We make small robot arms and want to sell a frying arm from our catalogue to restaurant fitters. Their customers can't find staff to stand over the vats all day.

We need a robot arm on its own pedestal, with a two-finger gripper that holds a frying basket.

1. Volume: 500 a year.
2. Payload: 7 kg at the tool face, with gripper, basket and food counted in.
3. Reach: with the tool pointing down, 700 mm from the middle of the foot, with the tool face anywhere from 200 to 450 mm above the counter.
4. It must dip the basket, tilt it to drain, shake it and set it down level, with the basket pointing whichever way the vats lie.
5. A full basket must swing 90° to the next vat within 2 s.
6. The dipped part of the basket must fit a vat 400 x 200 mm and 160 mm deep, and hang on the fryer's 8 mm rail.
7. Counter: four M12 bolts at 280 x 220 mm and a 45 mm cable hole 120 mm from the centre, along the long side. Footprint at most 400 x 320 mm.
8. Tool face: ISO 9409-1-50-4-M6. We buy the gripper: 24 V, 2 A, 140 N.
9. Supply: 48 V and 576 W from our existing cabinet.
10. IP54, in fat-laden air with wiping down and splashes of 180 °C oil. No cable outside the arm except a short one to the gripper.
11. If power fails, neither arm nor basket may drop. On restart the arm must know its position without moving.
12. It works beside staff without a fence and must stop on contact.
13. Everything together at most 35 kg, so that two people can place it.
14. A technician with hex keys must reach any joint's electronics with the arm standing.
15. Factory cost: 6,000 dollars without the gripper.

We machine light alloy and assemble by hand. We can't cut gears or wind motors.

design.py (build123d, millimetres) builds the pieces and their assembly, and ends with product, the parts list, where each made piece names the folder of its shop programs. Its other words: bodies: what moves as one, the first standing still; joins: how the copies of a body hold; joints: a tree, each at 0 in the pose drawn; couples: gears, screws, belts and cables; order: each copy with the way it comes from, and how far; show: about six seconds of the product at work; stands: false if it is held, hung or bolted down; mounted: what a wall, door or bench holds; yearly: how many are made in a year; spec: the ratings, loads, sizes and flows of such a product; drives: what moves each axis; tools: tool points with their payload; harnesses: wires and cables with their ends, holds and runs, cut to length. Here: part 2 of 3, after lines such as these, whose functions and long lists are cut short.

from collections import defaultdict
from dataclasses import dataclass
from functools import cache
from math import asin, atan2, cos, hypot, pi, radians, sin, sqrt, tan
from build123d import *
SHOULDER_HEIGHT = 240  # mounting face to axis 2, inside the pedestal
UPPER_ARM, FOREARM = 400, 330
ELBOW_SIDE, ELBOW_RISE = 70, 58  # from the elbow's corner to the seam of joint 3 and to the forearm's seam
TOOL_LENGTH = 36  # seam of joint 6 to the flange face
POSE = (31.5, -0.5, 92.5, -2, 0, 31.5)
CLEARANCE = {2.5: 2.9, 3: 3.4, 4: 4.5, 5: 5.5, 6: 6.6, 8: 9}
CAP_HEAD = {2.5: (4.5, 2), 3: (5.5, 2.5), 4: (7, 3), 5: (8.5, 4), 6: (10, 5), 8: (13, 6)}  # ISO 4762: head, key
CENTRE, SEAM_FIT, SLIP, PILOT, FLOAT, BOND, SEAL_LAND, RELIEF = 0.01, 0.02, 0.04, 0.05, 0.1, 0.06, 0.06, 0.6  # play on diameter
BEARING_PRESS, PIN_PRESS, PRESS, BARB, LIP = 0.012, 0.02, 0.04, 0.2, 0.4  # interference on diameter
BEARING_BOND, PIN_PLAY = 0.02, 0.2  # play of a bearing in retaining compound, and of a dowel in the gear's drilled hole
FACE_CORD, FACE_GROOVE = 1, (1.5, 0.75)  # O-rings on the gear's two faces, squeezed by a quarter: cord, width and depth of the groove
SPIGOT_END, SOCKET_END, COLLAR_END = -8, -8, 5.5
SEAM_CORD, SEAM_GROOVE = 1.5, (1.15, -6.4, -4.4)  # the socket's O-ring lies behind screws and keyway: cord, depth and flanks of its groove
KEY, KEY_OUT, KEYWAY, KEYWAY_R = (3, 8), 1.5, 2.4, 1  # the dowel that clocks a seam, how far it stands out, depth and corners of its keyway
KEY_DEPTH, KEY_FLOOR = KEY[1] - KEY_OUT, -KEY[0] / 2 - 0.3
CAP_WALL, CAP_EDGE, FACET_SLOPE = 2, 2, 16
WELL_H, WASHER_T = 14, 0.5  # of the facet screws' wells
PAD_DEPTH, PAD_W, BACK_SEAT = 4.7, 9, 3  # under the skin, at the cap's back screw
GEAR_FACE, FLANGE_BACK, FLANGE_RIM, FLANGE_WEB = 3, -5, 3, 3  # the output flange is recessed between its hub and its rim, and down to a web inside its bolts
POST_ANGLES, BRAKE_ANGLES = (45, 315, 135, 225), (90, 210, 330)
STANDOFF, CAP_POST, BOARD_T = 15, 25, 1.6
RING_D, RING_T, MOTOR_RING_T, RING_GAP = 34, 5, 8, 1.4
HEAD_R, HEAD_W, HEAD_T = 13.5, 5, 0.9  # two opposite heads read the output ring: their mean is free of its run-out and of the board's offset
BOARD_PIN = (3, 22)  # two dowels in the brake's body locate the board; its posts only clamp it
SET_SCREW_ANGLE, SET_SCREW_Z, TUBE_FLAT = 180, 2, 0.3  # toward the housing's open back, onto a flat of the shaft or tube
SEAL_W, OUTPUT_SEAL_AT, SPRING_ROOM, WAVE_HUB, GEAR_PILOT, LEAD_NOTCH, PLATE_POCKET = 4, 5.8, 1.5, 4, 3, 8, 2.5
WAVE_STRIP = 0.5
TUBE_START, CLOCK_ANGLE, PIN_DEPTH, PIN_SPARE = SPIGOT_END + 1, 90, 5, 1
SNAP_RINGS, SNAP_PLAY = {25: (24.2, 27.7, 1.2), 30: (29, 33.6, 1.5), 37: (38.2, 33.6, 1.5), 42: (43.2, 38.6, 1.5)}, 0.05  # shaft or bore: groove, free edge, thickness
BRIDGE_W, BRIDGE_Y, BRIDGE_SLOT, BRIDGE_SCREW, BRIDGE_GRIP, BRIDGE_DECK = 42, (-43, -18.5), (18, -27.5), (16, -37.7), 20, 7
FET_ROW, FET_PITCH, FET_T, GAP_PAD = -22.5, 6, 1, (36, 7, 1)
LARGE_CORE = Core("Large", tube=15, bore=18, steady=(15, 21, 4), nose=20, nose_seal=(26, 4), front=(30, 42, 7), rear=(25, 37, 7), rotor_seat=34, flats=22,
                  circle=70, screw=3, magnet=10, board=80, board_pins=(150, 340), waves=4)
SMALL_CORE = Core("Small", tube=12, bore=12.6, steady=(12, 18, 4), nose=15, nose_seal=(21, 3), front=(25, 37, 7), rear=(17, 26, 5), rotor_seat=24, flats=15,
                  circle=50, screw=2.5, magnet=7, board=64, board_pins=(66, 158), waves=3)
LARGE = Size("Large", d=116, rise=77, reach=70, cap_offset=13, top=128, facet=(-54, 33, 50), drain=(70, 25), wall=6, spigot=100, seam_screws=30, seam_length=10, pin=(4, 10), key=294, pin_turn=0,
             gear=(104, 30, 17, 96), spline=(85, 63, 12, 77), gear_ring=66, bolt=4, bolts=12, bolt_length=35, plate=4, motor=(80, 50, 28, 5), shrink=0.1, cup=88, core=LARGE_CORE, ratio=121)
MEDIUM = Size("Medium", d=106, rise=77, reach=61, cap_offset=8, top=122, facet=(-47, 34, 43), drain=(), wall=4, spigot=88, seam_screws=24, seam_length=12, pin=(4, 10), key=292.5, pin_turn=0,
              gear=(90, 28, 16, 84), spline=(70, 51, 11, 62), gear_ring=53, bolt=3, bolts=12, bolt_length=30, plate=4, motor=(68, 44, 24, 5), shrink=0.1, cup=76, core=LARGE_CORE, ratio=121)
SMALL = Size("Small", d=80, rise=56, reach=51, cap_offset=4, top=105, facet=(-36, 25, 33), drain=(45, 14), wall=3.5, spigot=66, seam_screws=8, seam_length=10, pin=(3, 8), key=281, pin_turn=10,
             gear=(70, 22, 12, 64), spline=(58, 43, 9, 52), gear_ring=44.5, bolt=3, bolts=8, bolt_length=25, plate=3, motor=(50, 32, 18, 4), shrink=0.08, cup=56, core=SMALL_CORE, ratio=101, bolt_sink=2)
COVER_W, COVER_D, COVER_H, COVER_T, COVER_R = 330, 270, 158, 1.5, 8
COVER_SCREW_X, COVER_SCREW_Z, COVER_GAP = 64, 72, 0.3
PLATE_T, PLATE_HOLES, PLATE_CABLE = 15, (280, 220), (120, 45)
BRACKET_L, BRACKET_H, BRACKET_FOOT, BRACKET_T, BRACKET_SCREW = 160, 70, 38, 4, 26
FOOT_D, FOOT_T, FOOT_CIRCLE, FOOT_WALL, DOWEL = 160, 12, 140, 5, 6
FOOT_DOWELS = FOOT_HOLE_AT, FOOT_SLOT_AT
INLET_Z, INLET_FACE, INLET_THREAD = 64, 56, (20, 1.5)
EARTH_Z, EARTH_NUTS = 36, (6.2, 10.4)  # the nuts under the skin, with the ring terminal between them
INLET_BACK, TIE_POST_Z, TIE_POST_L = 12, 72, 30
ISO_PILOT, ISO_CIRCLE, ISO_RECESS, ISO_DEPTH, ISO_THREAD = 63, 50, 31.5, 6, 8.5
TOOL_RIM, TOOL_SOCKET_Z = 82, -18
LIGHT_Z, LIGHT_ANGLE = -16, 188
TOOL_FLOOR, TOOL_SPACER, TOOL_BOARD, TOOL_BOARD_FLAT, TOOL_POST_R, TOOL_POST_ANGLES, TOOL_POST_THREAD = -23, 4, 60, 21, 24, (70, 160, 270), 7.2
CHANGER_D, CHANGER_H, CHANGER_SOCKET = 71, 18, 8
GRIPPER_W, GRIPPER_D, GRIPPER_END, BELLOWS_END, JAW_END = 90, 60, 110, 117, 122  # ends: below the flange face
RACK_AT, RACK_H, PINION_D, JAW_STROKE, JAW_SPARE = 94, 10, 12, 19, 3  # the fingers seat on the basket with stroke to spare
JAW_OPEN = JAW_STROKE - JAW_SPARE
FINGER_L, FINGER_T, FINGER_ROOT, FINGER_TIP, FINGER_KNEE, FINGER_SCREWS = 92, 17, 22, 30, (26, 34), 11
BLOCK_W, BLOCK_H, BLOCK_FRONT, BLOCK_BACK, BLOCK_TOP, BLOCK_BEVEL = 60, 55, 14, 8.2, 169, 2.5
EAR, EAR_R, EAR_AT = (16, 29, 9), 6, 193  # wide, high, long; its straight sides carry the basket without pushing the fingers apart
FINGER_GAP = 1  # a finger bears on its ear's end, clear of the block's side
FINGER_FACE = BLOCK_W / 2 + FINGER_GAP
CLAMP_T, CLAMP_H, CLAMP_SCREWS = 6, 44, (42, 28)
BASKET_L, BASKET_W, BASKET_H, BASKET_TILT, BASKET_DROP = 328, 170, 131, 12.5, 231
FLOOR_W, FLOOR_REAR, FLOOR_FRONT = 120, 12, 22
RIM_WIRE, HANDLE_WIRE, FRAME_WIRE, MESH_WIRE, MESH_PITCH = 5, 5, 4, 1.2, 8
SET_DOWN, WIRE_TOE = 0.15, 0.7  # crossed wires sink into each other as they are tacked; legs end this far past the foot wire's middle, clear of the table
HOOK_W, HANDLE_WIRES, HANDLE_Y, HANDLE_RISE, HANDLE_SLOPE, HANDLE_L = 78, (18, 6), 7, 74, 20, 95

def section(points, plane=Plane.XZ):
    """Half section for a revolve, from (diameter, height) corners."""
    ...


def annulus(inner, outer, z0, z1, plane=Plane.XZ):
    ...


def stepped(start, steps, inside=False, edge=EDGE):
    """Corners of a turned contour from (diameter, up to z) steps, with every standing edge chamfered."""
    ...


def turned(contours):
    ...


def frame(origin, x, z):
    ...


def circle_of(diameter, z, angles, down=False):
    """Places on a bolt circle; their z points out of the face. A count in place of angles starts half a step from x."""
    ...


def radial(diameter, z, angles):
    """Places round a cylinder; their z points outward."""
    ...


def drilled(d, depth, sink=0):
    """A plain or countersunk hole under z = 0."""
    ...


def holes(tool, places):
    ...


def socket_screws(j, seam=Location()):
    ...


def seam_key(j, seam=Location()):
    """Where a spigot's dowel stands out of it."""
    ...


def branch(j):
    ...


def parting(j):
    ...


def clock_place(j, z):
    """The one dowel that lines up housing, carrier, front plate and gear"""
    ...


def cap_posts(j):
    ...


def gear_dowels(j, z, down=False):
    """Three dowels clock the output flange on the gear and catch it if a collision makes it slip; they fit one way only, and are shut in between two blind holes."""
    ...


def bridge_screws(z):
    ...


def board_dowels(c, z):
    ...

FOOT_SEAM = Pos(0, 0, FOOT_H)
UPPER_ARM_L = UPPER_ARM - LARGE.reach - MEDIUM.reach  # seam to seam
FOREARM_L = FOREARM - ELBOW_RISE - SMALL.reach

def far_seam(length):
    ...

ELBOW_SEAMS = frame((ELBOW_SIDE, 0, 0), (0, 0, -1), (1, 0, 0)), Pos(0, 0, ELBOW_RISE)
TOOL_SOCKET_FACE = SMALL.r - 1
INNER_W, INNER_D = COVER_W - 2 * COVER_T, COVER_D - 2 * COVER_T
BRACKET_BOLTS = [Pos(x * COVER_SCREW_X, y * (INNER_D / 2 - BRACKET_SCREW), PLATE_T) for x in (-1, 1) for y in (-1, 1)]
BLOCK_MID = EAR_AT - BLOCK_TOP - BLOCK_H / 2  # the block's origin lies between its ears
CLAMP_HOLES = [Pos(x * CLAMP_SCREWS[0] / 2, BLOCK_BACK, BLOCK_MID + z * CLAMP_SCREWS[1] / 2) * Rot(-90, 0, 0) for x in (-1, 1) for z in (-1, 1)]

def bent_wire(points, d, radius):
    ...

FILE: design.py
def rim_wire():  # this ring and the foot wire are butt-welded shut; the joint is drawn open
    x = BASKET_W / 2
    return [(0.1, 0, 0), (x, 0, 0), (x, -BASKET_L, 0), (-x, -BASKET_L, 0), (-x, 0, 0), (-0.1, 0, 0)], RIM_WIRE, 12


def floor_wire():
    x, z = FLOOR_W / 2, -BASKET_H - FRAME_WIRE / 2
    rear, front = -FLOOR_REAR, FLOOR_FRONT - BASKET_L
    return [(0.1, rear, z), (x, rear, z), (x, front, z), (-x, front, z), (-x, rear, z), (-0.1, rear, z)], FRAME_WIRE, 6


def hairpin(side, width):
    """Both legs of a wire from one leg's (y, z) corners."""
    return [(width / 2, y, z) for y, z in side] + [(-width / 2, y, z) for y, z in side[::-1]]


def crossing(a, b):
    """Centre distance of two wires that are welded across each other."""
    return (a + b) / 2 - SET_DOWN


def toe(knee, foot, d, side):
    """The (y, z) end of a leg that runs down from its knee across the foot wire, behind it (1) or before it (-1)."""
    across, down, gap = foot[0] - knee[0], knee[1] - foot[1], crossing(d, FRAME_WIRE)
    lean, length = atan2(across, down) + side * asin(gap / hypot(across, down)), hypot(across, down) + WIRE_TOE
    return knee[0] + length * sin(lean), knee[1] - length * cos(lean)


def hook_wire():
    """Up the basket's front, past the rim, and over into the loop that hangs on the fryer's rail."""
    y, foot = -BASKET_L - crossing(RIM_WIRE, FRAME_WIRE), floor_wire()[0][2][1:]
    side = [toe((y, -10), foot, FRAME_WIRE, -1), (y, -10), (y, 28), (y - 14, 28), (y - 14, 6)]
    return hairpin(side, HOOK_W), FRAME_WIRE, 6


BASKET_ON_HANDLE = Pos(0, -crossing(RIM_WIRE, HANDLE_WIRE), 0) * Rot(BASKET_TILT, 0, 0)


GRIP_START, GRIP_L, GRIP_T, LOOP_KNEE, LOOP_W, LOOP_R = 12, 152, 8, 87, 37, 15  # along the handle from its bend
GRIP_ON_HANDLE = Pos(0, 0, HANDLE_RISE) * Rot(HANDLE_SLOPE, 0, 0)
INNER_WIRES = [Pos(side * HANDLE_WIRES[1] / 2, 0, 0) for side in (-1, 1)]


def on_grip(x, y):
    return tuple((GRIP_ON_HANDLE * Pos(x, y, 0)).position)


def handle_leg(x):
    """Upright as it stands in the grip block; it is welded to the foot wire, and between rim and stay."""
    foot = (BASKET_ON_HANDLE * Pos(floor_wire()[0][0])).position
    return [(x, *toe((0, -8), (foot.Y, foot.Z), HANDLE_WIRE, 1)), (x, 0, -8), (x, 0, HANDLE_RISE)]


def handle_wire():
    """One of the handle's two inner wires."""
    return [*handle_leg(0), on_grip(0, HANDLE_L)], HANDLE_WIRE, 10


def loop_wire():
    """The handle's two outer wires are one, which runs round the grip's eye."""
    x = HANDLE_WIRES[0] / 2
    side, radii = [*handle_leg(x), on_grip(x, LOOP_KNEE), on_grip(LOOP_W / 2, GRIP_L - GRIP_T / 2)], [10, 10, LOOP_R, LOOP_R]
    return side + [(-x, y, z) for x, y, z in side[::-1]], HANDLE_WIRE, radii + radii[::-1]


def stay_wire():
    """It doubles the rim's rear wire and passes behind the handle, so that the handle's four wires are shut in."""
    beside, behind = (RIM_WIRE + FRAME_WIRE) / 2 - crossing(RIM_WIRE, HANDLE_WIRE), crossing(HANDLE_WIRE, FRAME_WIRE)
    side = [(BASKET_W / 2 - 13, beside, 0), (HANDLE_WIRES[0] / 2 + 15, beside, 0), (HANDLE_WIRES[0] / 2 + 4, behind, 0)]
    return side + [(-x, y, z) for x, y, z in side[::-1]], FRAME_WIRE, 6


def make_basket_rim():
    return bent_wire(*rim_wire())


def make_basket_foot():
    return bent_wire(*floor_wire())


def make_basket_hook():
    return bent_wire(*hook_wire())


def make_basket_stay():
    return bent_wire(*stay_wire())


def make_handle_wire():
    return bent_wire(*handle_wire())


def make_handle_loop():
    return bent_wire(*loop_wire())


def grip_core():
    """The three wires, as they lie in the grip."""
    back = GRIP_ON_HANDLE.inverse()
    return [back * make_handle_loop(), *[back * at * make_handle_wire() for at in INNER_WIRES]]


@cache
def grip_body():
    x, end, coat = HANDLE_WIRES[0] / 2, GRIP_L - GRIP_T / 2, GRIP_T / 2
    with BuildSketch() as loop:
        Polygon((x, 0), (x, LOOP_KNEE), (LOOP_W / 2, end), (-LOOP_W / 2, end), (-x, LOOP_KNEE), (-x, 0), align=None)
        fillet(loop.vertices().filter_by_position(Axis.Y, LOOP_KNEE, end), LOOP_R)
    with BuildSketch() as eye:
        offset(loop.sketch, -coat)
        split(bisect_by=Plane.ZX.offset(HANDLE_L + 3))
        fillet(eye.vertices().group_by(Axis.Y)[0], 3)
    with BuildPart() as body:
        with BuildSketch():
            offset(loop.sketch, coat)
            add(eye.sketch, mode=Mode.SUBTRACT)
        extrude(amount=coat, both=True)
        fillet(body.edges().group_by(Axis.Z)[0] + body.edges().group_by(Axis.Z)[-1], 3.5)
        split(bisect_by=Plane.ZX.offset(GRIP_START))
    return body.part


def make_handle_grip():
    with BuildPart() as part:
        add(grip_body())
        add(grip_core(), mode=Mode.SUBTRACT)
    return part.part


def mesh_panel(corners):
    """One flat side of the basket, its wires following its edges."""
    a, b, c, d = map(Vector, corners)
    at = lambda u, v: (a * (1 - u) + b * u) * (1 - v) + (d * (1 - u) + c * u) * v
    long, high = ((b - a).length + (c - d).length) / 2, (at(0.5, 1) - at(0.5, 0)).length
    spans = []
    for length in (long, high):
        count = round(length / MESH_PITCH)
        step = (length - 3 * MESH_WIRE) / count
        spans.append([((2 * MESH_WIRE + k * step) / length, (MESH_WIRE + (k + 1) * step) / length) for k in range(count)])
    gaps = [Wire.make_polygon([at(u0, v0), at(u0, v1), at(u1, v1), at(u1, v0)]) for u0, u1 in spans[0] for v0, v1 in spans[1]]
    return Face(Wire.make_polygon([a, b, c, d]), gaps)


def make_basket_mesh():  # woven wires drawn flat
    x, f, z = BASKET_W / 2 - 2, FLOOR_W / 2, -RIM_WIRE / 2
    top = [(x, -0.5, z), (x, 0.5 - BASKET_L, z), (-x, 0.5 - BASKET_L, z), (-x, -0.5, z)]
    low = [(f, -FLOOR_REAR, -BASKET_H), (f, FLOOR_FRONT - BASKET_L, -BASKET_H), (-f, FLOOR_FRONT - BASKET_L, -BASKET_H), (-f, -FLOOR_REAR, -BASKET_H)]
    panels = [mesh_panel(low)] + [mesh_panel([top[k - 1], top[k], low[k], low[k - 1]]) for k in range(4)]
    with BuildPart() as part:
        extrude(panels, -MESH_WIRE, clean=False)
    return part.part


# ================================================================ bought pieces of the drives
# Gears, motors and brakes are usual sizes whose outer rings and flanges the supplier makes to the arm maker's drawing.
def race(j, play):
    """The crossed roller track between the gear's inner and outer ring."""
    d, z = j.spline[0] - 4 + play, j.gear_end - (j.gear[2] + 3) / 2
    return [(d, z - 2), (d + 4, z), (d, z + 2)]


def make_flexspline(j):
    """Hat-shaped flexspline with the outer ring of the crossed roller bearing."""
    outer, pitch, track, front = j.gear[0], j.spline[1], race(j, 0.1), j.gear_end - j.gear[2]
    brim, rebate, floor = j.gear_end - GEAR_PILOT, j.gear_pilot + 2 * FACE_GROOVE[0], j.gear_end - FACE_GROOVE[1]
    with BuildPart() as part:
        revolve(section([(pitch - 1.2, GEAR_FACE + 1), (pitch - 0.1, GEAR_FACE + 1), (pitch - 0.1, brim - 0.6), (track[0][0], brim - 0.6), *track[::-1],
                         (track[0][0], front), (outer - 1, front), (outer, front + 0.5), (outer, j.gear_end - 0.5), (outer - 1, j.gear_end), (rebate, j.gear_end),
                         (rebate, floor), (j.gear_pilot, floor), (j.gear_pilot, brim), (pitch - 1.2, brim)]), Axis.Z)
        holes(drilled(CLEARANCE[j.bolt], j.gear[2]), circle_of(j.gear[3], j.gear_end, j.bolts))
        if j.bolt_sink:
            holes(drilled(CAP_HEAD[j.bolt][0] + 1, j.bolt_sink), circle_of(j.gear[3], front, j.bolts, down=True))
        holes(drilled(j.bolt + SLIP, 4), circle_of(j.gear[3], j.gear_end, [CLOCK_ANGLE]))
    return part.part


def make_circular_spline(j):
    """Circular spline with the inner ring of the crossed roller bearing. Its ground outside is the output seal's land."""
    outer, pitch, width, circle = j.spline
    track, end = race(j, 0), j.gear_end - GEAR_PILOT - 1
    with BuildPart() as part:
        revolve(section([(pitch, GEAR_FACE), *stepped(GEAR_FACE, [(outer - SLIP, GEAR_FACE + width)]), (track[0][0], GEAR_FACE + width), *track, (track[0][0], end),
                         (pitch + 2, end), (pitch + 2, GEAR_FACE + width), (pitch, GEAR_FACE + width)]), Axis.Z)
        holes(drilled(j.bolt, width - 1), circle_of(circle, GEAR_FACE, j.bolts, down=True))
        holes(drilled(j.pin[0] + PIN_PLAY, j.pin[1] / 2 + 1), gear_dowels(j, GEAR_FACE, down=True))
    return part.part


def make_wave_generator(j):
    outer, recess, front = j.spline[1] - 1.3, j.core.wave_circle + 6, GEAR_FACE + 1.5
    with BuildPart() as part:
        revolve(turned((stepped(front, [(outer, j.wave_end)]), stepped(front, [(recess, j.wave_end - WAVE_HUB), (j.core.nose, j.wave_end)], inside=True))), Axis.Z)
        revolve(annulus(outer - 9, outer - 3, front, front + 1), Axis.Z, mode=Mode.SUBTRACT)
        holes(drilled(CLEARANCE[2.5], WAVE_HUB), circle_of(j.core.wave_circle, j.wave_end, 4))
    return part.part


def make_stator(j):
    outer, bore, end = j.motor[0], j.motor[1] + 1, j.floor - 1
    with BuildPart() as part:
        revolve(turned((stepped(j.iron_at, [(outer + j.shrink, j.iron_end)]), [(bore, j.iron_at), (bore, j.iron_end)])), Axis.Z)
        revolve(turned((stepped(j.stator_at, [(outer - 6, end)]), stepped(j.stator_at, [(bore + 2, end)], inside=True))), Axis.Z)
        with Locations(*circle_of(bore - 1, j.stator_at, 12)):  # slots between the twelve coils
            Box((outer - bore) / 2 - 5, 1.5, j.motor[2], align=(Align.MIN, Align.CENTER, Align.MIN), mode=Mode.SUBTRACT)
    return part.part


def make_rotor(j):
    with BuildPart() as part:
        revolve(turned(([(j.motor[1], j.iron_at), (j.motor[1], j.iron_end)], stepped(j.iron_at, [(j.core.rotor_seat, j.iron_end)], inside=True))), Axis.Z)
        with Locations(*circle_of(j.motor[1], j.iron_at, 10)):  # gaps between the ten magnets
            Box(3, 1.5, j.motor[2], align=(Align.CENTER, Align.CENTER, Align.MIN), mode=Mode.SUBTRACT)
    return part.part


def ball_track(land, width):
    return [(land, 0), (land, width / 2 - 1), (land + 2, width / 2), (land, width / 2 + 1), (land, width)]


def make_inner_ring(bore, outer, width):
    land = bore + 0.32 * (outer - bore)
    with BuildPart() as part:
        revolve(turned((ball_track(land, width), stepped(0, [(bore, width)], inside=True, edge=0.3))), Axis.Z)
    return part.part


def make_outer_ring(bore, outer, width):
    land = bore + 0.32 * (outer - bore) + 0.4
    with BuildPart() as part:
        revolve(turned((stepped(0, [(outer, width)], edge=0.3), [(land, 0), *ball_track(land - 0.36, width)[1:-1], (land, width)])), Axis.Z)
    return part.part


def make_lip_seal(shaft, outer, width):
    """Its open side, at z = 0, faces the grease."""
    with BuildPart() as part:
        revolve(section([*stepped(0, [(outer, width)], edge=0.3), (shaft + 1, width), (shaft - LIP, 1.2), (shaft - LIP, 0.6), (shaft + 1.6, 0.6), (shaft + 2.6, width - 1),
                         (outer - 2.4, width - 1), (outer - 2.4, 0)]), Axis.Z)
    return part.part


def make_shaft_seal(c):
    return make_lip_seal(c.front[0], c.seal, SEAL_W)


def make_nose_seal(c):
    """It keeps the grease out of the gap between motor shaft and cable tube."""
    return make_lip_seal(c.nose, *c.nose_seal)


def make_output_seal(j):
    """The main lip faces the grease, the dust lip the kitchen."""
    land = j.spline[0]
    with BuildPart() as part:
        revolve(section([*stepped(0, [(j.seal, SEAL_W)], edge=0.3), (j.seal - 3, SEAL_W), (j.seal - 3, 1.2), (land + 3.2, 1.2), (land + 2, SEAL_W - 0.4), (land - LIP, SEAL_W - 0.4),
                         (land - LIP, SEAL_W - 0.9), (land + 1.2, 1.2), (land, 0.4), (land, 0)]), Axis.Z)
    return part.part


def make_snap_ring(d):
    root, edge, thick = SNAP_RINGS[d]
    with BuildPart() as part:
        revolve(annulus(root, edge, -thick, 0), Axis.Z, 345 if edge > root else 325)
    return part.part


def make_wave_spring(c):
    """Drawn at free height: half its strip into the bearing and half into its seat."""
    swing = SPRING_ROOM / 2
    rims = [Edge.make_spline([Vector(r * cos(radians(a)), r * sin(radians(a)), swing * (1 + cos(radians(c.waves * a))) - WAVE_STRIP / 2) for a in range(0, 360, 15)], periodic=True)
            for r in (c.rear[1] / 2 - 2.3, c.rear[1] / 2 - 0.5)]
    with BuildPart() as part:
        add(Solid.extrude(Face.make_surface_from_curves(*rims), (0, 0, WAVE_STRIP)))
    return part.part


def make_brake(c):
    """Magnet body, armature, three spacers and pressure plate."""
    plate, bore = c.circle - 7, c.tail + 3
    with BuildPart() as part:
        revolve(turned((stepped(0, [(c.brake, c.magnet), (plate, c.magnet + 1.5)], edge=0.3),
                        stepped(0, [(c.rear[1] + 5 + SLIP, c.magnet - 1), (bore, c.magnet + 1.5)], inside=True))), Axis.Z)
        with Locations(*circle_of(plate - 4, c.magnet + 2.5, 3)):
            Cylinder(1.5, 2)
        revolve(annulus(bore, plate, c.magnet + 3.5, c.magnet + 5), Axis.Z)
        with Locations(*circle_of(c.circle, c.magnet, BRAKE_ANGLES)):
            CounterBoreHole(CLEARANCE[c.screw] / 2, 3.1, c.magnet - 5, c.magnet)
        holes(drilled(c.screw, c.magnet), circle_of(c.circle, c.magnet, POST_ANGLES))
        holes(drilled(BOARD_PIN[0] - PIN_PRESS, PIN_DEPTH), board_dowels(c, c.magnet))
    return part.part


def make_brake_disc(c):
    with BuildPart() as part:
        with BuildSketch(Plane.XY.offset(c.magnet + 1.55)):
            Circle(c.circle / 2 - 7.5)
            with BuildSketch(mode=Mode.SUBTRACT):
                Circle((c.tail + FLOAT) / 2)
                Rectangle(c.flats, c.tail + 2, mode=Mode.INTERSECT)
        extrude(amount=1.9)
    return part.part


def make_motor_ring(c):
    """Its hub is centred by the shaft's ground tail and holds the tube's bearing, bonded with anaerobic retaining compound for 175 C."""
    seat = MOTOR_RING_T - c.steady[2]
    bores = [(c.tail, seat - 0.5), (c.tube + 2.4, seat), (c.steady[1] + BEARING_BOND, MOTOR_RING_T)]
    with BuildPart() as part:
        revolve(turned((stepped(0, [(RING_D, MOTOR_RING_T)], edge=0.3), stepped(0, bores, inside=True, edge=0.15))), Axis.Z)
        holes(drilled(2.5, RING_D / 2), radial(RING_D, SET_SCREW_Z, [SET_SCREW_ANGLE]))
    return part.part


def make_output_ring(c):
    """It slides on the tube until its air gap is set."""
    bores = [(c.tube + 2 * CENTRE, RING_T)]
    with BuildPart() as part:
        revolve(turned((stepped(0, [(RING_D, RING_T)], edge=0.3), stepped(0, bores, inside=True, edge=0.2))), Axis.Z)
        holes(drilled(2.5, RING_D / 2), radial(RING_D, SET_SCREW_Z, [SET_SCREW_ANGLE]))
    return part.part


def make_encoder_head():
    with BuildPart() as part:
        Box(HEAD_W, HEAD_W, HEAD_T, align=(Align.CENTER, Align.CENTER, Align.MIN))
    return part.part


def make_tube_bush(c):
    """A barbed grommet for each mouth of the cable tube."""
    bore = c.tube - 3.2
    with BuildPart() as part:
        revolve(section([(bore, -6), (c.tube - 2.4, -6), (c.tube - 2 + BARB, -4.8), (c.tube - 2 + BARB, -4.4), (c.tube - 2, -4.4), (c.tube - 2, 0), (c.tube + 1, 0), (c.tube + 1, 1.2), (bore + 2, 1.2), (bore, 0)]), Axis.Z)
    return part.part


def make_standoff(d, length, stud=6):
    with BuildPart() as part:
        with BuildSketch():
            RegularPolygon(d - 0.5, 6, major_radius=False, rotation=30)
        extrude(amount=length)
        Cylinder(d / 2, stud, align=(Align.CENTER, Align.CENTER, Align.MAX))
        holes(drilled(d, 7), [Pos(0, 0, length)])
    return part.part


# ================================================================ standard parts
def make_screw(standard, d, length):
    head, key = CAP_HEAD[d]
    shank = [(0, -length), (0.77 * d, -length), (d, 0.12 * d - length)]
    top, key, crown = {
        "ISO4762": (d, key, [(d, 0), (head, 0), (head, 0.9 * d), (0.9 * head, d)]),
        "ISO7380": (0.55 * d, key - 0.5, [(d, 0), (1.9 * d, 0), (1.9 * d, 0.08 * d), (1.72 * d, 0.22 * d), (1.35 * d, 0.42 * d), (0.85 * d, 0.55 * d)]),
        "ISO10642": (0, key - 0.5, [(d, -0.62 * d), (2.24 * d, 0)]),
        "ISO4026": (0, d / 2, [(d, 0)])}[standard]
    with BuildPart() as part:
        revolve(section([*shank, *crown, (0, top)]), Axis.Z)
        with BuildSketch(Plane.XY.offset(top)):
            RegularPolygon(key / 2, 6, major_radius=False)
        extrude(amount=-0.42 * d, mode=Mode.SUBTRACT)
    return part.part


def make_nut(d, flats, height):
    with BuildPart() as part:
        with BuildSketch():
            RegularPolygon(flats / 2, 6, major_radius=False)
            Circle(d / 2, mode=Mode.SUBTRACT)
        extrude(amount=height)
    return part.part


def make_pin(d, length):
    with BuildPart() as part:
        revolve(section([(0, 0), *stepped(0, [(d, length)], edge=d / 12), (0, length)]), Axis.Z)
    return part.part


def make_o_ring(bore, cord):
    with BuildPart() as part:
        Torus((bore + cord) / 2, cord / 2)
    return part.part


def make_sealing_washer(d):
    """It is tight on its screw's thread, and so captive."""
    with BuildPart() as part:
        revolve(annulus(d, CAP_HEAD[d][0], 0, WASHER_T), Axis.Z)
    return part.part


def make_gap_pad():  # drawn as squeezed
    with BuildPart() as part:
        Box(*GAP_PAD, align=(Align.CENTER, Align.CENTER, Align.MIN))
    return part.part


def make_spacer():
    with BuildPart() as part:
        revolve(annulus(2.7, 5, 0, TOOL_SPACER), Axis.Z)
    return part.part


# ================================================================ sockets, changer and gripper
def make_base_socket():  # M23, for an angled plug whose cable drops through the plate
    with BuildPart() as part:
        revolve(section([(0, -INLET_BACK), (17, -INLET_BACK), (17, -9), (20, -9), (20, 0), (23, 0), (23, 20), (20, 20), (20, 8), (0, 8)]), Axis.Z)
        with BuildSketch():
            RegularPolygon(12.5, 6, major_radius=False)
        extrude(amount=4)
    return part.part


def make_tool_socket():  # M8, IEC 61076-2-104
    with BuildPart() as part:
        revolve(section([(0, -7), (8, -7), (8, 0), (12, 0), (12, 2), (8, 2), (8, 8), (0, 8)]), Axis.Z)
    return part.part


def make_plug(d, length):
    """The moulded body of an M8 plug."""
    with BuildPart() as part:
        revolve(section([(0, 6), (8, 6), (8, PLUG_NUT[1] + 0.5), (d - 1, PLUG_NUT[1] + 0.5), (d, PLUG_NUT[1] + 1.5), (d, 0.6 * length), (7, length), (0, length)]), Axis.Z)
    return part.part


def make_plug_nut():
    """Its fluted brass coupling nut."""
    d, length = PLUG_NUT
    with BuildPart() as part:
        revolve(turned((stepped(0, [(d, length)]), [(8, 0), (8, length)])), Axis.Z)
        holes(drilled(1, length / 2), circle_of(d + 0.4, length, 16))
    return part.part


TOOL_PLUG, CHANGER_PLUG, PLUG_NUT = (13, 32), (10, 26), (11, 7)
HOOK_SLOT, GRIPPER_BLEND = (28, 2.5), 3  # the gripper hooks into the changer across from its button; the edges of its flats are blended

CONTACTS, CONTACTS_AT = (14, 5, 6), Pos(27, 0, CHANGER_H - 6)
LATCH = [(30, CHANGER_H), (30, 13), (30.8, 12.8), (29.4, 10)]  # stub and catch of the gripper in the changer


def make_quick_changer():
    """z runs from the flange face toward the fingers, here and in the gripper."""
    with BuildPart() as part:
        revolve(section([(0, -4), *stepped(-4, [(ISO_RECESS - SLIP, 0), (CHANGER_D, CHANGER_H)]), *[(d + 0.1, z) for d, z in LATCH], (0, LATCH[-1][1])]), Axis.Z)
        with Locations(*circle_of(ISO_CIRCLE, CHANGER_H, 4)):
            CounterBoreHole(CLEARANCE[6] / 2, 5.5, CHANGER_H - 7, CHANGER_H)
        holes(drilled(DOWEL, 7), circle_of(ISO_CIRCLE, 0, [0], down=True))
        with Locations(*radial(CHANGER_D + 4, CHANGER_SOCKET, [0])):
            Cylinder(4, 10)
        with Locations((0, CHANGER_D / 2, CHANGER_H)):
            Box(16.4, 8, 14.4, mode=Mode.SUBTRACT)
        with BuildSketch(Plane.XZ.offset(CHANGER_D / 2)):
            with Locations((0, CHANGER_H)):
                SlotOverall(HOOK_SLOT[0], 2 * HOOK_SLOT[1])
        extrude(amount=-5, mode=Mode.SUBTRACT)
        with BuildSketch(CONTACTS_AT):
            SlotOverall(*CONTACTS[:2], rotation=90)
        extrude(amount=CONTACTS[2], mode=Mode.SUBTRACT)
    return part.part


def make_changer_contacts():
    """Four spring pins in their block: they pass supply and bus from the changer's socket to the gripper."""
    with BuildPart() as part:
        with BuildSketch():
            SlotOverall(*CONTACTS[:2], rotation=90)
        extrude(amount=CONTACTS[2] - 1)
        with GridLocations(0, 2.54, 1, 4):
            Cylinder(0.75, CONTACTS[2], align=(Align.CENTER, Align.CENTER, Align.MIN))
    return part.part


def make_gripper_body():
    r, top = CHANGER_D / 2, CHANGER_H
    with BuildPart() as part:
        with BuildSketch(Plane.XZ) as bell:
            Polygon((0, top), (r, top), (r, 57), (52, 72), (52, GRIPPER_END), (0, GRIPPER_END), align=None)
            fillet(bell.vertices().sort_by_distance((r, 57))[0], 14)
            fillet(bell.vertices().sort_by_distance((52, 72))[0], 8)
        revolve(axis=Axis.Z)
        with BuildSketch(Plane.YZ) as side:  # both broad faces are scooped out of the neck
            half = [(r + 3, top), (r + 3, 26), (GRIPPER_D / 2, 46), (GRIPPER_D / 2, GRIPPER_END)]
            Polygon(*half, *[(-y, z) for y, z in half[::-1]], align=None)
            fillet(side.vertices().group_by(Axis.Y)[2], 30)
        extrude(amount=GRIPPER_W / 2, both=True, mode=Mode.INTERSECT)
        with BuildSketch(Plane.XY.offset(56)):
            Rectangle(GRIPPER_W + 10, GRIPPER_D + 10)
            RectangleRounded(GRIPPER_W, GRIPPER_D, 8, mode=Mode.SUBTRACT)
        extrude(amount=GRIPPER_END, mode=Mode.SUBTRACT)
        fillet(part.edges().filter_by(lambda edge: edge.geom_type not in (GeomType.LINE, GeomType.CIRCLE)), GRIPPER_BLEND)
        with BuildSketch(Plane.XY.offset(GRIPPER_END - 5.5)):  # seam of the bottom plate
            Rectangle(GRIPPER_W + 10, GRIPPER_D + 10)
            RectangleRounded(GRIPPER_W - 2, GRIPPER_D - 2, 7, mode=Mode.SUBTRACT)
        extrude(amount=1.2, mode=Mode.SUBTRACT)
        revolve(section([(0, top), *LATCH, (0, LATCH[-1][1])]), Axis.Z)
        with Locations((0, r - 1.5, top - 2)):  # release button
            Box(16, 4, 10)
        with BuildSketch(Plane.XY.offset(top)):  # hook
            Circle(r - 0.5)
            with Locations((0, -r)):
                Rectangle(HOOK_SLOT[0] - 6, 9, mode=Mode.INTERSECT)
        extrude(amount=1 - HOOK_SLOT[1])
        with Locations((0, 0, RACK_AT - 0.05)):  # room for racks and pinion
            Box(2 * (22 + JAW_OPEN), 24.1, RACK_H + 0.1, align=(Align.CENTER, Align.CENTER, Align.MIN), mode=Mode.SUBTRACT)
            Box(2 * (22 + JAW_OPEN), 10.2, 20, align=(Align.CENTER, Align.CENTER, Align.MIN), mode=Mode.SUBTRACT)
            Cylinder(4.03, 40, mode=Mode.SUBTRACT)
    return part.part


def make_gripper_bellows():
    with BuildPart() as part:
        with BuildSketch(Plane.XY.offset(GRIPPER_END)):
            RectangleRounded(GRIPPER_W, GRIPPER_D, 8)
            Rectangle(2 * (22 + JAW_OPEN), 10.2, mode=Mode.SUBTRACT)
        extrude(amount=BELLOWS_END - GRIPPER_END - 0.3)
        fillet(part.faces().sort_by(Axis.Z)[-1].outer_wire().edges(), 1.5)
    return part.part


JAW_SCREWS = [Pos(FINGER_FACE + FINGER_T / 2, y * FINGER_SCREWS / 2, BELLOWS_END) * Rot(180, 0, 0) for y in (-1, 1)]


def make_gripper_jaw():
    low = (Align.MIN, Align.MIN, Align.MIN)
    with BuildPart() as part:
        with Locations((-22, PINION_D / 2 + 0.05, RACK_AT)):  # rack
            Box(44, 5.95, RACK_H, align=low)
        with Locations((12, -5, RACK_AT)):
            Box(10, 12, RACK_H, align=low)
            Box(10, 10, JAW_END - RACK_AT, align=low)
        with BuildSketch(Plane.XY.offset(BELLOWS_END)):
            with Locations((BLOCK_W / 2, 0)):
                RectangleRounded(2 * (FINGER_GAP + FINGER_T), FINGER_ROOT + 2, 3)
        extrude(amount=JAW_END - BELLOWS_END)
        holes(drilled(CLEARANCE[4], JAW_END - BELLOWS_END, 9), JAW_SCREWS)
    return part.part


def make_gripper_pinion():
    with BuildPart() as part:
        revolve(section([(0, RACK_AT - 20), (8, RACK_AT - 20), (8, RACK_AT), (PINION_D, RACK_AT), (PINION_D, RACK_AT + RACK_H), (0, RACK_AT + RACK_H)]), Axis.Z)
    return part.part


# ================================================================ where everything stands
FOOT_AT = Pos(0, 0, PLATE_T)
AXIS_2 = FOOT_AT * Pos(0, 0, SHOULDER_HEIGHT) * Rot(0, 0, POSE[0])
UPPER_AT = AXIS_2 * Pos(LARGE.rise + LARGE.reach, 0, 0) * Rot(POSE[1], 0, 0)
ELBOW_AT = UPPER_AT * Pos(-MEDIUM.rise - ELBOW_SIDE, 0, UPPER_ARM) * Rot(POSE[2], 0, 0)
WRIST_1_AT = ELBOW_AT * Pos(SMALL.rise + SMALL.reach, 0, FOREARM) * Rot(POSE[3], 0, 0)
WRIST_2_AT = WRIST_1_AT * Pos(0, 0, SMALL.rise + SMALL.reach) * Rot(0, 0, POSE[4])
HAND_AT = WRIST_2_AT * Rot(90, 0, 0) * Pos(0, 0, SMALL.rise + TOOL_LENGTH) * Rot(0, 0, POSE[5] + 180)
TOOL_AT = HAND_AT * Rot(180, 0, 0) * Pos(0, 0, TOOL_LENGTH)
UPRIGHT = HAND_AT * Rot(0, 180, 0)  # at the flange face, z up
BLOCK_AT = UPRIGHT * Pos(0, 0, -EAR_AT)
HANDLE_AT = UPRIGHT * Pos(0, HANDLE_Y, -BASKET_DROP)
BASKET_AT = HANDLE_AT * BASKET_ON_HANDLE
UPPER_ARM_AT, FOREARM_AT = UPPER_AT * Pos(0, 0, LARGE.reach) * Rot(0, 0, 180), ELBOW_AT * ELBOW_SEAMS[1]

LINKS = ("pedestal", "shoulder link", "upper arm", "forearm", "wrist 1 link", "wrist 2 link", "hand")
AXES = ("base", "shoulder", "elbow", "wrist 1", "wrist 2", "wrist 3")
AXIS_SIZES = (LARGE, LARGE, MEDIUM, SMALL, SMALL, SMALL)
TRAVEL = (360, 180, 175, 360, 360, 360)  # each way from the upright pose; the controller keeps links and tool apart
MOTOR_TORQUE = {LARGE: (1.6, 5), MEDIUM: (0.64, 2.3), SMALL: (0.32, 1.1)}  # N m, lasting and momentary
# What each gear bears on average and in repeated starts and stops; the drives' current limits keep to that. Its momentary 395, 191 or 108 N m is left for brake and collision.
GEAR_TORQUE, GEAR_EFFICIENCY = {LARGE: (140, 217), MEDIUM: (64, 113), SMALL: (39, 70)}, 0.75
SPEED = {LARGE: 150, MEDIUM: 150, SMALL: 180}  # degrees a second, with the motor at 3,030 rpm
HOUSING_AT = (AXIS_2 * Pos(0, 0, -LARGE.rise),
              UPPER_AT * frame((-LARGE.rise, 0, 0), (0, 0, 1), (1, 0, 0)),
              UPPER_AT * frame((-MEDIUM.rise, 0, UPPER_ARM), (0, 0, -1), (1, 0, 0)),
              ELBOW_AT * frame((SMALL.rise, 0, FOREARM), (0, 0, -1), (-1, 0, 0)),
              WRIST_1_AT * frame((0, 0, SMALL.rise), (-1, 0, 0), (0, 0, -1)),
              WRIST_2_AT * frame((0, -SMALL.rise, 0), (0, 0, -1), (0, 1, 0)))
OUTPUT_AT = (FOOT_AT * FOOT_SEAM, HOUSING_AT[0] * branch(LARGE), ELBOW_AT * ELBOW_SEAMS[0], HOUSING_AT[4] * branch(SMALL), HOUSING_AT[5] * branch(SMALL), TOOL_AT)

PLACES, BODIES, JOINS, ORDER = defaultdict(list), {link: [] for link in LINKS}, [], []
JOINTS, COUPLES, DRIVES, FITTED = [], [], [], []


def spot(at, x=0, y=0, z=0):
    return [round(v, 3) for v in (at * Pos(x, y, z)).position]


def way(at, x=0, y=0, z=0):
    return [round(v, 6) for v in (at * Pos(x, y, z)).position - at.position]


def copy(piece, at, body):
    """Places one more copy of a piece on a body, and gives its name."""
    PLACES[piece].append(at)
    BODIES.setdefault(body, []).append(f"{piece}-{len(PLACES[piece])}")
    return BODIES[body][-1]


def put(names, side=None, travel=0):
    step = {"put": [names] if isinstance(names, str) else names}
    return step | {"from": side, "travel": travel} if side else step


def screws(piece, places, body, travel):
    """One step for pieces that go in side by side. Steel screws are class 10.9 or better; they and the standoffs are precoated with an adhesive that locks and seals the thread."""
    return put([copy(piece, at, body) for at in places], way(places[0], z=1), travel)


def seam_screws(j, seam, body):
    return [screws(f"Countersunk screw M3x{j.seam_length}", [at * Pos(0, 0, -0.04)], body, j.seam_length + 6) for at in socket_screws(j, seam)]


def dowels(size, places, body, host, travel=15):
    step = screws("Dowel {}x{}".format(*size), places, body, travel)
    JOINS.extend([pin, host, "press"] for pin in step["put"])
    return step


def seam_dowel(j, seam, body, host):
    return dowels(KEY, [seam_key(j, seam) * Pos(0, 0, -KEY_DEPTH)], body, host)


def group(name, *steps):
    ORDER.append({"group": name, "steps": list(steps)})
    return "@" + name


def o_ring(bore, cord, at, body):
    return copy(f"O-ring {bore:g}x{cord:g}", at, body)


def seam_ring(j, seam, body):
    return put(o_ring(j.seam_ring, SEAM_CORD, seam * Pos(0, 0, sum(SEAM_GROOVE[1:]) / 2), body), way(seam, z=1), 15)


def sealed_screws(piece, d, places, body, travel):
    """A cap's screws, each with its sealing washer. They go in dry, so that they come out without turning the locked posts."""
    pairs = []
    for at in places:
        screw, washer = copy(piece, at * Pos(0, 0, WASHER_T), body), copy(f"Sealing washer M{d}", at, body)
        pairs.append(group(screw + " with washer", put(screw), put(washer, way(at, z=-1), 10)))
    return put(pairs, way(places[0], z=1), travel)


def bearing(size, at, turning, fixed):
    number = {30: 6806, 25: 6805, 17: 6803, 15: 6702, 12: 6701}[size[0]]
    return [copy(f"Bearing {number} inner ring", at, turning), copy(f"Bearing {number} outer ring", at, fixed)]


def rating(j):
    rated, peak = (min(gear, int(motor * j.ratio * GEAR_EFFICIENCY)) for motor, gear in zip(MOTOR_TORQUE[j], GEAR_TORQUE[j]))
    return {"rated": rated, "peak": peak, "speed": SPEED[j]}


def build_joint(k):
    """Places all pieces of one joint but its cap, and gives the group that they are built up as."""
    j, name, at, out = AXIS_SIZES[k], AXES[k], HOUSING_AT[k], OUTPUT_AT[k]
    c, rotor = j.core, name + " rotor"
    case, output = (LINKS[k + 1], LINKS[k]) if k < 2 else (LINKS[k], LINKS[k + 1])  # joints 1 and 2 turn their own housings
    front, rear = way(at, z=-1), way(at, z=1)
    on = lambda z: at * Pos(0, 0, z)
    ring = lambda *pattern, **more: [at * place for place in circle_of(*pattern, **more)]
    motor_ring, output_ring = on(j.board_at - RING_GAP - MOTOR_RING_T), on(j.ring_at)
    p = {piece: copy(f"{j.name} {piece}", at, case) for piece in ("housing", "carrier", "stator", "front plate", "flexspline")}
    p |= {piece: copy(f"{j.name} {piece}", at, rotor) for piece in ("motor shaft", "rotor", "wave generator")}
    p |= {piece: copy(f"{j.name} {piece}", out, output) for piece in ("circular spline", "output flange")} | {"cable tube": copy(f"{j.name} cable tube", at, output)}
    p |= {piece: copy(f"{j.name} {piece}", on(z), body) for piece, z, body in (("output seal", OUTPUT_SEAL_AT, case), ("brake", j.back, case), ("brake disc", j.back, rotor))}
    p |= {piece: copy(f"{c.name} {piece}", place, body) for piece, place, body in (
        ("shaft seal", on(j.nose_at), case), ("wave spring", on(j.floor + c.rear[2]), case), ("motor encoder ring", motor_ring, rotor), ("drive board", on(j.board_at), case),
        ("output encoder ring", output_ring, output), ("tube bush", on(j.tube_end), output), ("nose seal", on(GEAR_FACE) * Rot(180, 0, 0), output))}
    gear_rings = [o_ring(bore, FACE_CORD, on(z - FACE_GROOVE[1] / 2), body) for bore, z, body in ((j.gear_ring, GEAR_FACE, output), (j.gear_pilot, j.gear_end, case))]
    front_bush = copy(f"{c.name} tube bush", on(SPIGOT_END) * Rot(180, 0, 0), output)
    bearings = bearing(c.front, on(j.bearing_at), rotor, case), bearing(c.rear, on(j.floor), rotor, case)
    steady = bearing(c.steady, motor_ring * Pos(0, 0, MOTOR_RING_T - c.steady[2]), output, rotor)
    heads = [copy("Encoder head", at * Pos(x, 0, z), case) for x, z in ((HEAD_R, j.board_at - HEAD_T), (-HEAD_R, j.board_at + BOARD_T), (HEAD_R, j.board_at + BOARD_T))]
    set_screw = lambda hub, tip, body: screws("Set screw M2.5x6", [hub * radial(tip + 12, SET_SCREW_Z, [SET_SCREW_ANGLE])[0]], body, 10)
    snap_ring = lambda d, body: put(copy(f"Snap ring {d}", on(j.bearing_at), body)) | {"in_place": "opened"}
    cooling = []
    if j is LARGE:
        bridge, pad = copy("Heat bridge", at, case), copy("Gap pad", at * Pos(0, FET_ROW, j.bridge_top), case)
        under_rim = [way(at, z=c.magnet + 0.5), way(at, x=-6), way(at, z=70)]
        cooling = [put(bridge) | {"path": under_rim}, screws("Cap screw M3x25", [at * place for place in bridge_screws(j.back + BRIDGE_GRIP)], case, 70), put(pad, rear, 60)]
        JOINS.append([pad, bridge, "glue"])

    shield = group(name + " end shield", put(p["front plate"]), put(bearings[0], front, 20), snap_ring(c.front[1], case))
    shaft = group(name + " shaft", put(p["motor shaft"]), put(p["rotor"], rear, 70), put(bearings[1], rear, 40),
                  put(shield, front, 45), snap_ring(c.front[0], rotor), put(p["shaft seal"], front, 20))
    motor = group(name + " motor", put(p["carrier"]), put(p["stator"], front, 40), put(p["wave spring"], front, 50), put(shaft, front, 70))
    flange = group(name + " output", put(p["output flange"]), dowels(j.pin, [out * place for place in gear_dowels(j, GEAR_FACE - j.pin[1] / 2)], output, p["output flange"]),
                   seam_dowel(j, out, output, p["output flange"]), put(p["cable tube"], rear, 20), put(front_bush, front, 15),
                   put(p["nose seal"], rear, 120), put(gear_rings[0], rear, 120))
    brake = group(name + " brake", put([p["brake"], p["brake disc"]]), dowels(BOARD_PIN, [at * place for place in board_dowels(c, j.magnet_end - PIN_DEPTH)], case, p["brake"]))
    hub = group(name + " motor ring", put(p["motor encoder ring"]), put(steady, rear, 10))
    board = group(name + " board", put(p["drive board"]), put(heads[0], front, 10), put(heads[1:], rear, 10))
    joint = group(
        name + " joint", put(p["housing"]), seam_ring(j, at * branch(j), case),
        dowels((j.bolt, j.clock_pin), [at * clock_place(j, j.shoulder + PIN_DEPTH)[0]], case, p["housing"], 50), put(motor, front, 110), put(gear_rings[1], front, 45),
        put([p["flexspline"], p["circular spline"], p["wave generator"]], front, 45),
        screws(f"Cap screw M{j.bolt}x{j.bolt_length}", ring(j.gear[3], j.gear_seat, j.bolts, down=True), case, 60),
        screws("Cap screw M2.5x10", ring(c.wave_circle, j.wave_end - WAVE_HUB, 4, down=True), rotor, 30),
        put(p["output seal"], front, 15), put(flange, front, 120),
        screws(f"Cap screw M{j.bolt}x10", [out * place for place in circle_of(j.spline[3], j.flange_seat, j.bolts, down=True)], output, 25),
        put(brake, rear, 80),
        screws(f"Cap screw M{c.screw}x10", ring(c.circle, j.back + 5, BRAKE_ANGLES), case, 80),
        put(hub, rear, 60), *cooling,
        screws(f"Standoff M{c.screw}x{STANDOFF}", ring(c.circle, j.magnet_end, POST_ANGLES), case, 70),
        put(board, rear, 60),
        screws(f"Cap screw M{c.screw}x6", ring(c.circle, j.board_at + BOARD_T, POST_ANGLES[2:]), case, 50),
        screws(f"Standoff M{c.screw}x{CAP_POST}", ring(c.circle, j.board_at + BOARD_T, POST_ANGLES[:2]), case, 60),
        set_screw(motor_ring, c.flats - FLOAT, rotor), put(p["output encoder ring"], rear, 50), set_screw(output_ring, c.tube - 2 * TUBE_FLAT, output),
        put(p["tube bush"], rear, 50))

    JOINS.extend([[p["stator"], p["carrier"], "press"], [p["front plate"], p["carrier"], "press"], [p["rotor"], p["motor shaft"], "glue"], [p["cable tube"], p["output flange"], "press"],
                  [p["shaft seal"], p["front plate"], "press"], [p["nose seal"], p["output flange"], "press"], [p["output seal"], p["housing"], "press"],
                  [steady[1], p["motor encoder ring"], "glue"], *[[bush, p["cable tube"], "press"] for bush in (p["tube bush"], front_bush)],
                  *[[inner, p["motor shaft"], "press"] for inner, _ in bearings], *[[head, p["drive board"], "solder"] for head in heads]])
    axis, now = (rear, POSE[k]) if k < 3 else (front, POSE[k])
    JOINTS.append({"name": name, "type": "hinge", "on": LINKS[k], "moves": LINKS[k + 1], "at": spot(at, z=j.wave_end), "axis": axis, "range": [-TRAVEL[k] - now, TRAVEL[k] - now]})
    JOINTS.append({"name": rotor, "type": "hinge", "on": case, "moves": rotor, "at": spot(at, z=j.iron_at), "axis": axis})
    COUPLES.append({"follows": rotor, "drive": name, "ratio": -j.ratio if k < 2 else j.ratio, "between": [p["wave generator"], p["flexspline" if k < 2 else "circular spline"]], "unit": True})
    DRIVES.append({"joint": name, "by": [p["stator"], p["rotor"]], "brake": True} | rating(j))
    post = f"Standoff M{c.screw}x{CAP_POST}"
    FITTED.append(p | {"case": case, "posts": [f"{post}-{len(PLACES[post]) - n}" for n in (1, 0)]})
    return joint


def close_joint(k):
    j, at, case = AXIS_SIZES[k], HOUSING_AT[k], FITTED[k]["case"]
    foam = copy(f"{j.name} cap gasket", at * parting(j).location, case)
    JOINS.append([foam, FITTED[k]["housing"], "glue"])
    return [put(foam, way(at, z=1), 120),
            put(copy(f"{j.name} cap", at, case), way(at, z=1), 120),
            sealed_screws(f"Cap screw M{j.core.screw}x8", j.core.screw, [at * post * Pos(0, 0, CAP_WALL) for post in cap_posts(j)], case, 25),
            sealed_screws("Button screw M3x8", 3, [at * radial(j.d - 2 * BACK_SEAT, j.back_screw, [180])[0]], case, 15)]


def build_foot():
    inlet, earth = FOOT_AT * radial(2 * INLET_FACE, INLET_Z, [0])[0], FOOT_AT * radial(LARGE.d - 2, EARTH_Z, [0])[0]
    post, inward = FOOT_AT * radial(LARGE.d, TIE_POST_Z, [180])[0], Rot(180, 0, 0)
    return group("foot", put(copy("Base foot", FOOT_AT, "pedestal")), seam_ring(LARGE, OUTPUT_AT[0], "pedestal"), screws("Base socket", [inlet], "pedestal", 30),
                 screws("Socket nut", [inlet * Pos(0, 0, -4.38) * inward], "pedestal", 15),
                 screws("Countersunk screw M3x10", [post * Pos(0, 0, -0.04)], "pedestal", 15), screws("Tie post", [post * Pos(0, 0, -FOOT_WALL - 0.06) * inward], "pedestal", 10),
                 screws("Cap screw M4x16", [earth], "pedestal", 30),
                 *[screws("Earth nut", [earth * Pos(0, 0, 1 - depth) * inward], "pedestal", 15) for depth in EARTH_NUTS])


TOOL_SOCKET_AT = TOOL_AT * radial(2 * TOOL_SOCKET_FACE, TOOL_SOCKET_Z, [0])[0]
TOOL_PLUG_AT, CHANGER_PLUG_AT = TOOL_SOCKET_AT * Pos(0, 0, 2), HAND_AT * radial(CHANGER_D + 2, CHANGER_SOCKET, [0])[0]


def build_tool_end():
    posts = [TOOL_AT * place for place in circle_of(2 * TOOL_POST_R, TOOL_FLOOR, TOOL_POST_ANGLES)]
    JOINS.extend([["Light pipe-1", "Tool flange-1", "glue"], ["Dowel 6x12-1", "Tool flange-1", "press"]])
    return group("tool end", put(copy("Tool flange", TOOL_AT, "hand")), screws("Tool socket", [TOOL_SOCKET_AT], "hand", 20),
                 screws("Dowel 6x12", [HAND_AT * Pos(ISO_CIRCLE / 2, 0, -6)], "hand", 15),
                 screws("Board spacer", posts, "hand", 40),
                 put(copy("Tool board", TOOL_AT * Pos(0, 0, TOOL_FLOOR + TOOL_SPACER), "hand"), way(TOOL_AT, z=1), 40),
                 screws("Cap screw M2.5x12", [post * Pos(0, 0, TOOL_SPACER + BOARD_T) for post in posts[:2]], "hand", 45),
                 screws("Tool tie post", [posts[2] * Pos(0, 0, TOOL_SPACER + BOARD_T)], "hand", 45),
                 seam_ring(SMALL, TOOL_AT, "hand"), screws("Light pipe", [TOOL_AT * radial(SMALL.d - 18, LIGHT_Z, [LIGHT_ANGLE])[0]], "hand", 15))


def build_gripper():
    down, sides = way(HAND_AT, z=1), (("left finger", HAND_AT), ("right finger", HAND_AT * Rot(0, 0, 180)))
    unit = [copy("Gripper body", HAND_AT, "hand"), copy("Gripper bellows", HAND_AT, "hand"), copy("Gripper pinion", HAND_AT, "gripper pinion")]
    jaws, steps = [copy("Gripper jaw", at, body) for body, at in sides], []
    for jaw, (body, at) in zip(jaws, sides):
        finger = copy("Finger", at * frame((FINGER_FACE, 0, JAW_END), (0, 0, 1), (-1, 0, 0)), body)
        steps.append(group(body, put(jaw), put(finger, down, 20), screws("Countersunk screw M4x16", [at * place for place in JAW_SCREWS], body, 50)))
        JOINTS.append({"name": body, "type": "slide", "on": "hand", "moves": body, "at": spot(at, z=RACK_AT), "axis": way(at, x=1), "range": [-JAW_SPARE, JAW_OPEN]})
    JOINTS.append({"name": "gripper pinion", "type": "hinge", "on": "hand", "moves": "gripper pinion", "at": spot(HAND_AT, z=RACK_AT), "axis": down})
    per_degree = -pi * PINION_D / 360
    COUPLES.append({"follows": "gripper pinion", "drive": "left finger", "ratio": 1 / per_degree, "between": [unit[2], jaws[0]], "unit": True})
    COUPLES.append({"follows": "right finger", "drive": "gripper pinion", "ratio": per_degree, "between": [jaws[1], unit[2]], "unit": True})
    DRIVES.append({"joint": "left finger", "by": [unit[0], unit[2]], "rated": 140, "peak": 140, "speed": 225, "brake": True})
    return group("gripper", put(unit + steps))


def build_basket():  # the fingers hold the basket by its ears and let it go; it is listed with the hand's body
    back = way(UPRIGHT, y=1)
    rim, mesh, foot, hook = (copy("Basket " + piece, BASKET_AT, "hand") for piece in ("rim", "mesh", "foot", "hook"))
    wires = [copy("Handle loop", HANDLE_AT, "hand")] + [copy("Handle wire", HANDLE_AT * at, "hand") for at in INNER_WIRES]
    grip, stay = copy("Handle grip", HANDLE_AT * GRIP_ON_HANDLE, "hand"), copy("Basket stay", HANDLE_AT, "hand")
    clamp_face = HANDLE_Y + HANDLE_WIRE / 2
    # The mesh is resistance-welded. Each crossing of the thick wires has a 3 mm TIG fillet on both sides, 20 mm2 in all, and the stay a 30 mm seam at each end.
    JOINS.extend([ring, piece, "weld"] for ring in (rim, foot) for piece in (mesh, hook, *wires))
    JOINS.extend([stay, piece, "weld"] for piece in (rim, *wires))
    JOINS.extend([grip, wire, "overmould"] for wire in wires)
    return group("basket", put(rim), put(mesh, way(BASKET_AT, z=-1), 20), put(foot, way(BASKET_AT, z=-1), 20), put(hook, way(BASKET_AT, y=-1), 90),
                 put(group("handle", put(wires), put(grip) | {"in_place": "poured"}), back, 30), put(stay, back, 30),
                 put(copy("Grip block", BLOCK_AT, "hand"), way(UPRIGHT, y=-1), 30),
                 put(copy("Grip clamp", BLOCK_AT * Pos(0, clamp_face, BLOCK_MID) * Rot(-90, 0, 0), "hand"), back, 170),
                 screws("Cap screw M4x12", [BLOCK_AT * hole * Pos(0, 0, clamp_face + CLAMP_T - BLOCK_BACK) for hole in CLAMP_HOLES], "hand", 170))


def build_cover(turn):
    skirt, deck = copy("Cover skirt", Rot(0, 0, turn), "pedestal"), copy("Cover deck", Rot(0, 0, turn) * Pos(0, 0, COVER_H - COVER_T), "pedestal")
    lap = copy("Cover lap", Rot(0, 0, turn) * Pos(0, -INNER_D / 2, COVER_H - COVER_T) * Rot(0, 180, 0), "pedestal")
    JOINS.append([skirt, deck, "weld"])  # TIG corner seam, ground flush
    JOINS.extend([lap, sheet, "weld"] for sheet in (skirt, deck))  # spot welds
    return group(f"cover half {turn // 180 + 1}", put(skirt), put(deck, [0, 0, 1], 20), put(lap, [0, 0, -1], COVER_H))


def build_arm(piece, at, body, near, far, length):
    tube = copy(piece, at, body)
    return group(body + " tube", put(tube), seam_dowel(near, at, body, tube), seam_dowel(far, at * far_seam(length), body, tube))


def build_robot():
    up = [0, 0, 1]
    joints = [build_joint(k) for k in range(6)]
    foot, tool, gripper, basket, covers = build_foot(), build_tool_end(), build_gripper(), build_basket(), [build_cover(turn) for turn in (0, 180)]
    arms = build_arm("Upper arm", UPPER_ARM_AT, LINKS[2], LARGE, MEDIUM, UPPER_ARM_L), build_arm("Forearm", FOREARM_AT, LINKS[3], MEDIUM, SMALL, FOREARM_L)
    elbow = group("elbow bend", put(copy("Elbow", ELBOW_AT, LINKS[3])), *[seam_ring(MEDIUM, ELBOW_AT * seam, LINKS[3]) for seam in ELBOW_SEAMS])
    caps = [step for k in range(6) for step in close_joint(k)]
    ORDER.extend([put(copy("Pedestal plate", Location(), "pedestal")),
                  screws("Dowel 6x20", circle_of(FOOT_CIRCLE, PLATE_T - 12, FOOT_DOWELS), "pedestal", 25),
                  put(foot, up, 30), screws("Cap screw M8x25", circle_of(FOOT_CIRCLE, PLATE_T + FOOT_T, 4), "pedestal", 200),
                  put([copy("Cover bracket", Rot(0, 0, turn) * Pos(0, -INNER_D / 2, PLATE_T), "pedestal") for turn in (0, 180)], up, 200),
                  screws("Cap screw M5x12", [at * Pos(0, 0, BRACKET_T) for at in BRACKET_BOLTS], "pedestal", 200)])
    JOINS.extend([f"Dowel 6x20-{n}", "Pedestal plate-1", "press"] for n in (1, 2))
    # each seam: what comes, its size, the socket's place and body, and whether the spigot (1) or the socket (-1) comes
    seams = [(joints[0], LARGE, OUTPUT_AT[0], LINKS[0], 1),
             (joints[1], LARGE, OUTPUT_AT[1], LINKS[1], 1),
             (arms[0], LARGE, HOUSING_AT[1] * branch(LARGE), LINKS[2], 1),
             (joints[2], MEDIUM, HOUSING_AT[2] * branch(MEDIUM), LINKS[2], -1),
             (elbow, MEDIUM, OUTPUT_AT[2], LINKS[3], -1),
             (arms[1], MEDIUM, FOREARM_AT, LINKS[3], 1),
             (joints[3], SMALL, HOUSING_AT[3] * branch(SMALL), LINKS[3], -1),
             (joints[4], SMALL, OUTPUT_AT[3], LINKS[4], -1),
             (joints[5], SMALL, OUTPUT_AT[4], LINKS[5], -1),
             (tool, SMALL, OUTPUT_AT[5], LINKS[6], -1)]
    for coming, j, seam, body, side in seams:
        ORDER.extend([put(coming, way(seam, z=side), 30), *seam_screws(j, seam, body)])
    ORDER.extend(caps)
    for _, j, seam, body, _ in seams:  # stretched over the link into its groove
        ORDER.append(put(copy(f"{j.name} seam band", seam, body)) | {"in_place": "opened"})
    down = way(HAND_AT, z=1)
    ORDER.extend([put(covers[0], [1, 0, 0], 200), put(covers[1], [-1, 0, 0], 200),
                  *[screws("Button screw M4x6", [Rot(0, 0, turn) * Pos(x * COVER_SCREW_X, -COVER_D / 2, COVER_SCREW_Z) * Rot(90, 0, 0) for x in (-1, 1)], "pedestal", 20) for turn in (0, 180)],
                  put(copy("Cover sealant", Location(), "pedestal")) | {"in_place": "poured"},
                  put([copy("Quick changer", HAND_AT, "hand"), copy("Changer contacts", HAND_AT * CONTACTS_AT, "hand")], down, 20),
                  screws("Cap screw M6x14", [HAND_AT * place for place in circle_of(ISO_CIRCLE, 7, 4)], "hand", 30),
                  put(gripper, down, 20),
                  *[put([copy(plug + " nut", at, "hand"), copy(plug, at, "hand")], way(at, z=1), 15) for plug, at in (("Tool plug", TOOL_PLUG_AT), ("Changer plug", CHANGER_PLUG_AT))],
                  put(basket, down, 110) | {"aside": {name: way(HAND_AT, x=side * JAW_OPEN) for side, body in ((1, "left finger"), (-1, "right finger")) for name in BODIES[body]}}])
    JOINS.extend(["Cover sealant-1", piece, "glue"] for piece in ("Cover deck-1", "Cover deck-2", "Base foot-1"))
    JOINS.append(["Gripper body-1", "Quick changer-1", "snap"])


build_robot()

# ================================================================ wiring
# 48 V, 12 A (30 A for a second): from the control cabinet, through the M23 socket, to each drive board in turn. The controller keeps all axes together within it.
#   Each wrist board passes it on through a 4 A fuse, F1, that guards the thinner wires behind it.
#   The cabinet holds the 12 A fuse, the contactors and, on the arm's side of them, a braking resistor that cuts in at 51 V.
# Safe line, 48 V, 0.7 A: from the cabinet's stop relay and its 1 A fuse, beside the CAN pair. Nothing else feeds the six brakes and the gate drivers, and no motor can feed it.
#   The stop button ramps the axes down, and after 0.3 s the relay opens this line and the contactors: the bridges go dead and the brakes close, whatever the firmware does.
# Logic line, 48 V, 0.2 A: from the cabinet's supply ahead of the contactors, through a 0.5 A fuse, beside the safe line. Ground is never switched, so controllers, bus and encoders live through a stop.
#   To free someone, a hold-to-run button at the cabinet feeds the safe line while the contactors stay open, and the chosen axis's controller lifts its brake.
#   No motor can be driven; the low transistors short its winding, so that the link only sinks or yields slowly.
# 12 V, 30 mA for the gate drivers (from the safe line) and 5 V, 0.25 A for encoders and logic (from the logic line): stepped down on each drive board. 3.3 V, 70 mA comes from the 5 V.
#   A resistor ahead of each of the two converters damps the cable's ringing when its line is switched on.
# 24 V, 1.5 A (2 A while the fingers close): made on the tool board for the gripper, behind a 2 A time-lag fuse.
# Each motor: its own board's bridge, J3, motor lead. Each brake: fuse F2, switch Q7, J4, brake lead. Both encoders of a joint: soldered on its board.
#   The current is limited to 15 A in base and shoulder, 8.7 in the elbow and 7.2 in the wrists. Each shunt has Kelvin tracks to an amplifier beside it.
#   Base and shoulder draw 10 A without end: their MR30 plugs bear 15 and 30 A, and their bridges lose 1.7 W at 10 A, into the carrier.
# Gripper motor, brake and encoder: the gripper's own driver, by the tool socket, the gripper lead and the quick changer's spring contacts.
# Earth: from the M23 socket to the stud in the foot. Only the gripper lead lies outside
# Each section of the trunk is made and tested whole: its plugs pass the cable tube. Its fine-stranded power wires lie loose and are tied on both sides of the joint.
# Section by section: power wire, its amps, those of the safe line, and the free lengths of power and bus from tie to tie
TRUNK = [("AWG16", 12, 0.7, 259, 255), ("AWG16", 12, 0.55, 238, 218), ("AWG16", 8, 0.4, 410, 406), ("AWG16", 5, 0.3, 535, 527),
         ("AWG22", 3.5, 0.2, 187, 182), ("AWG22", 2.5, 0.1, 187, 175), ("AWG22", 1.2, 0, 160, 152)]
# the tie next to each trunk plug: side of the cap's post, height over the board, slant of the bundle, free length to the plug, and a point on that way
TIES = {LARGE_CORE: {"J1": (90, 19, -30, 37, (32, 22, 26)), "J2": (0, 15, 90, 32, (28, -16, 28)), "J5": (270, 13, -45, 15, (30, 19, 10)), "J6": (90, 13, 90, 28, (23, -18, 21))},
        SMALL_CORE: {"J1": (180, 19, -30, 23, (9, 25, 23)), "J2": (20, 15, 90, 33, (22, -7, 28)), "J5": (270, 14, -45, 14, (22, 13, 10)), "J6": (100, 13, 90, 29, (20, -11, 21))}}
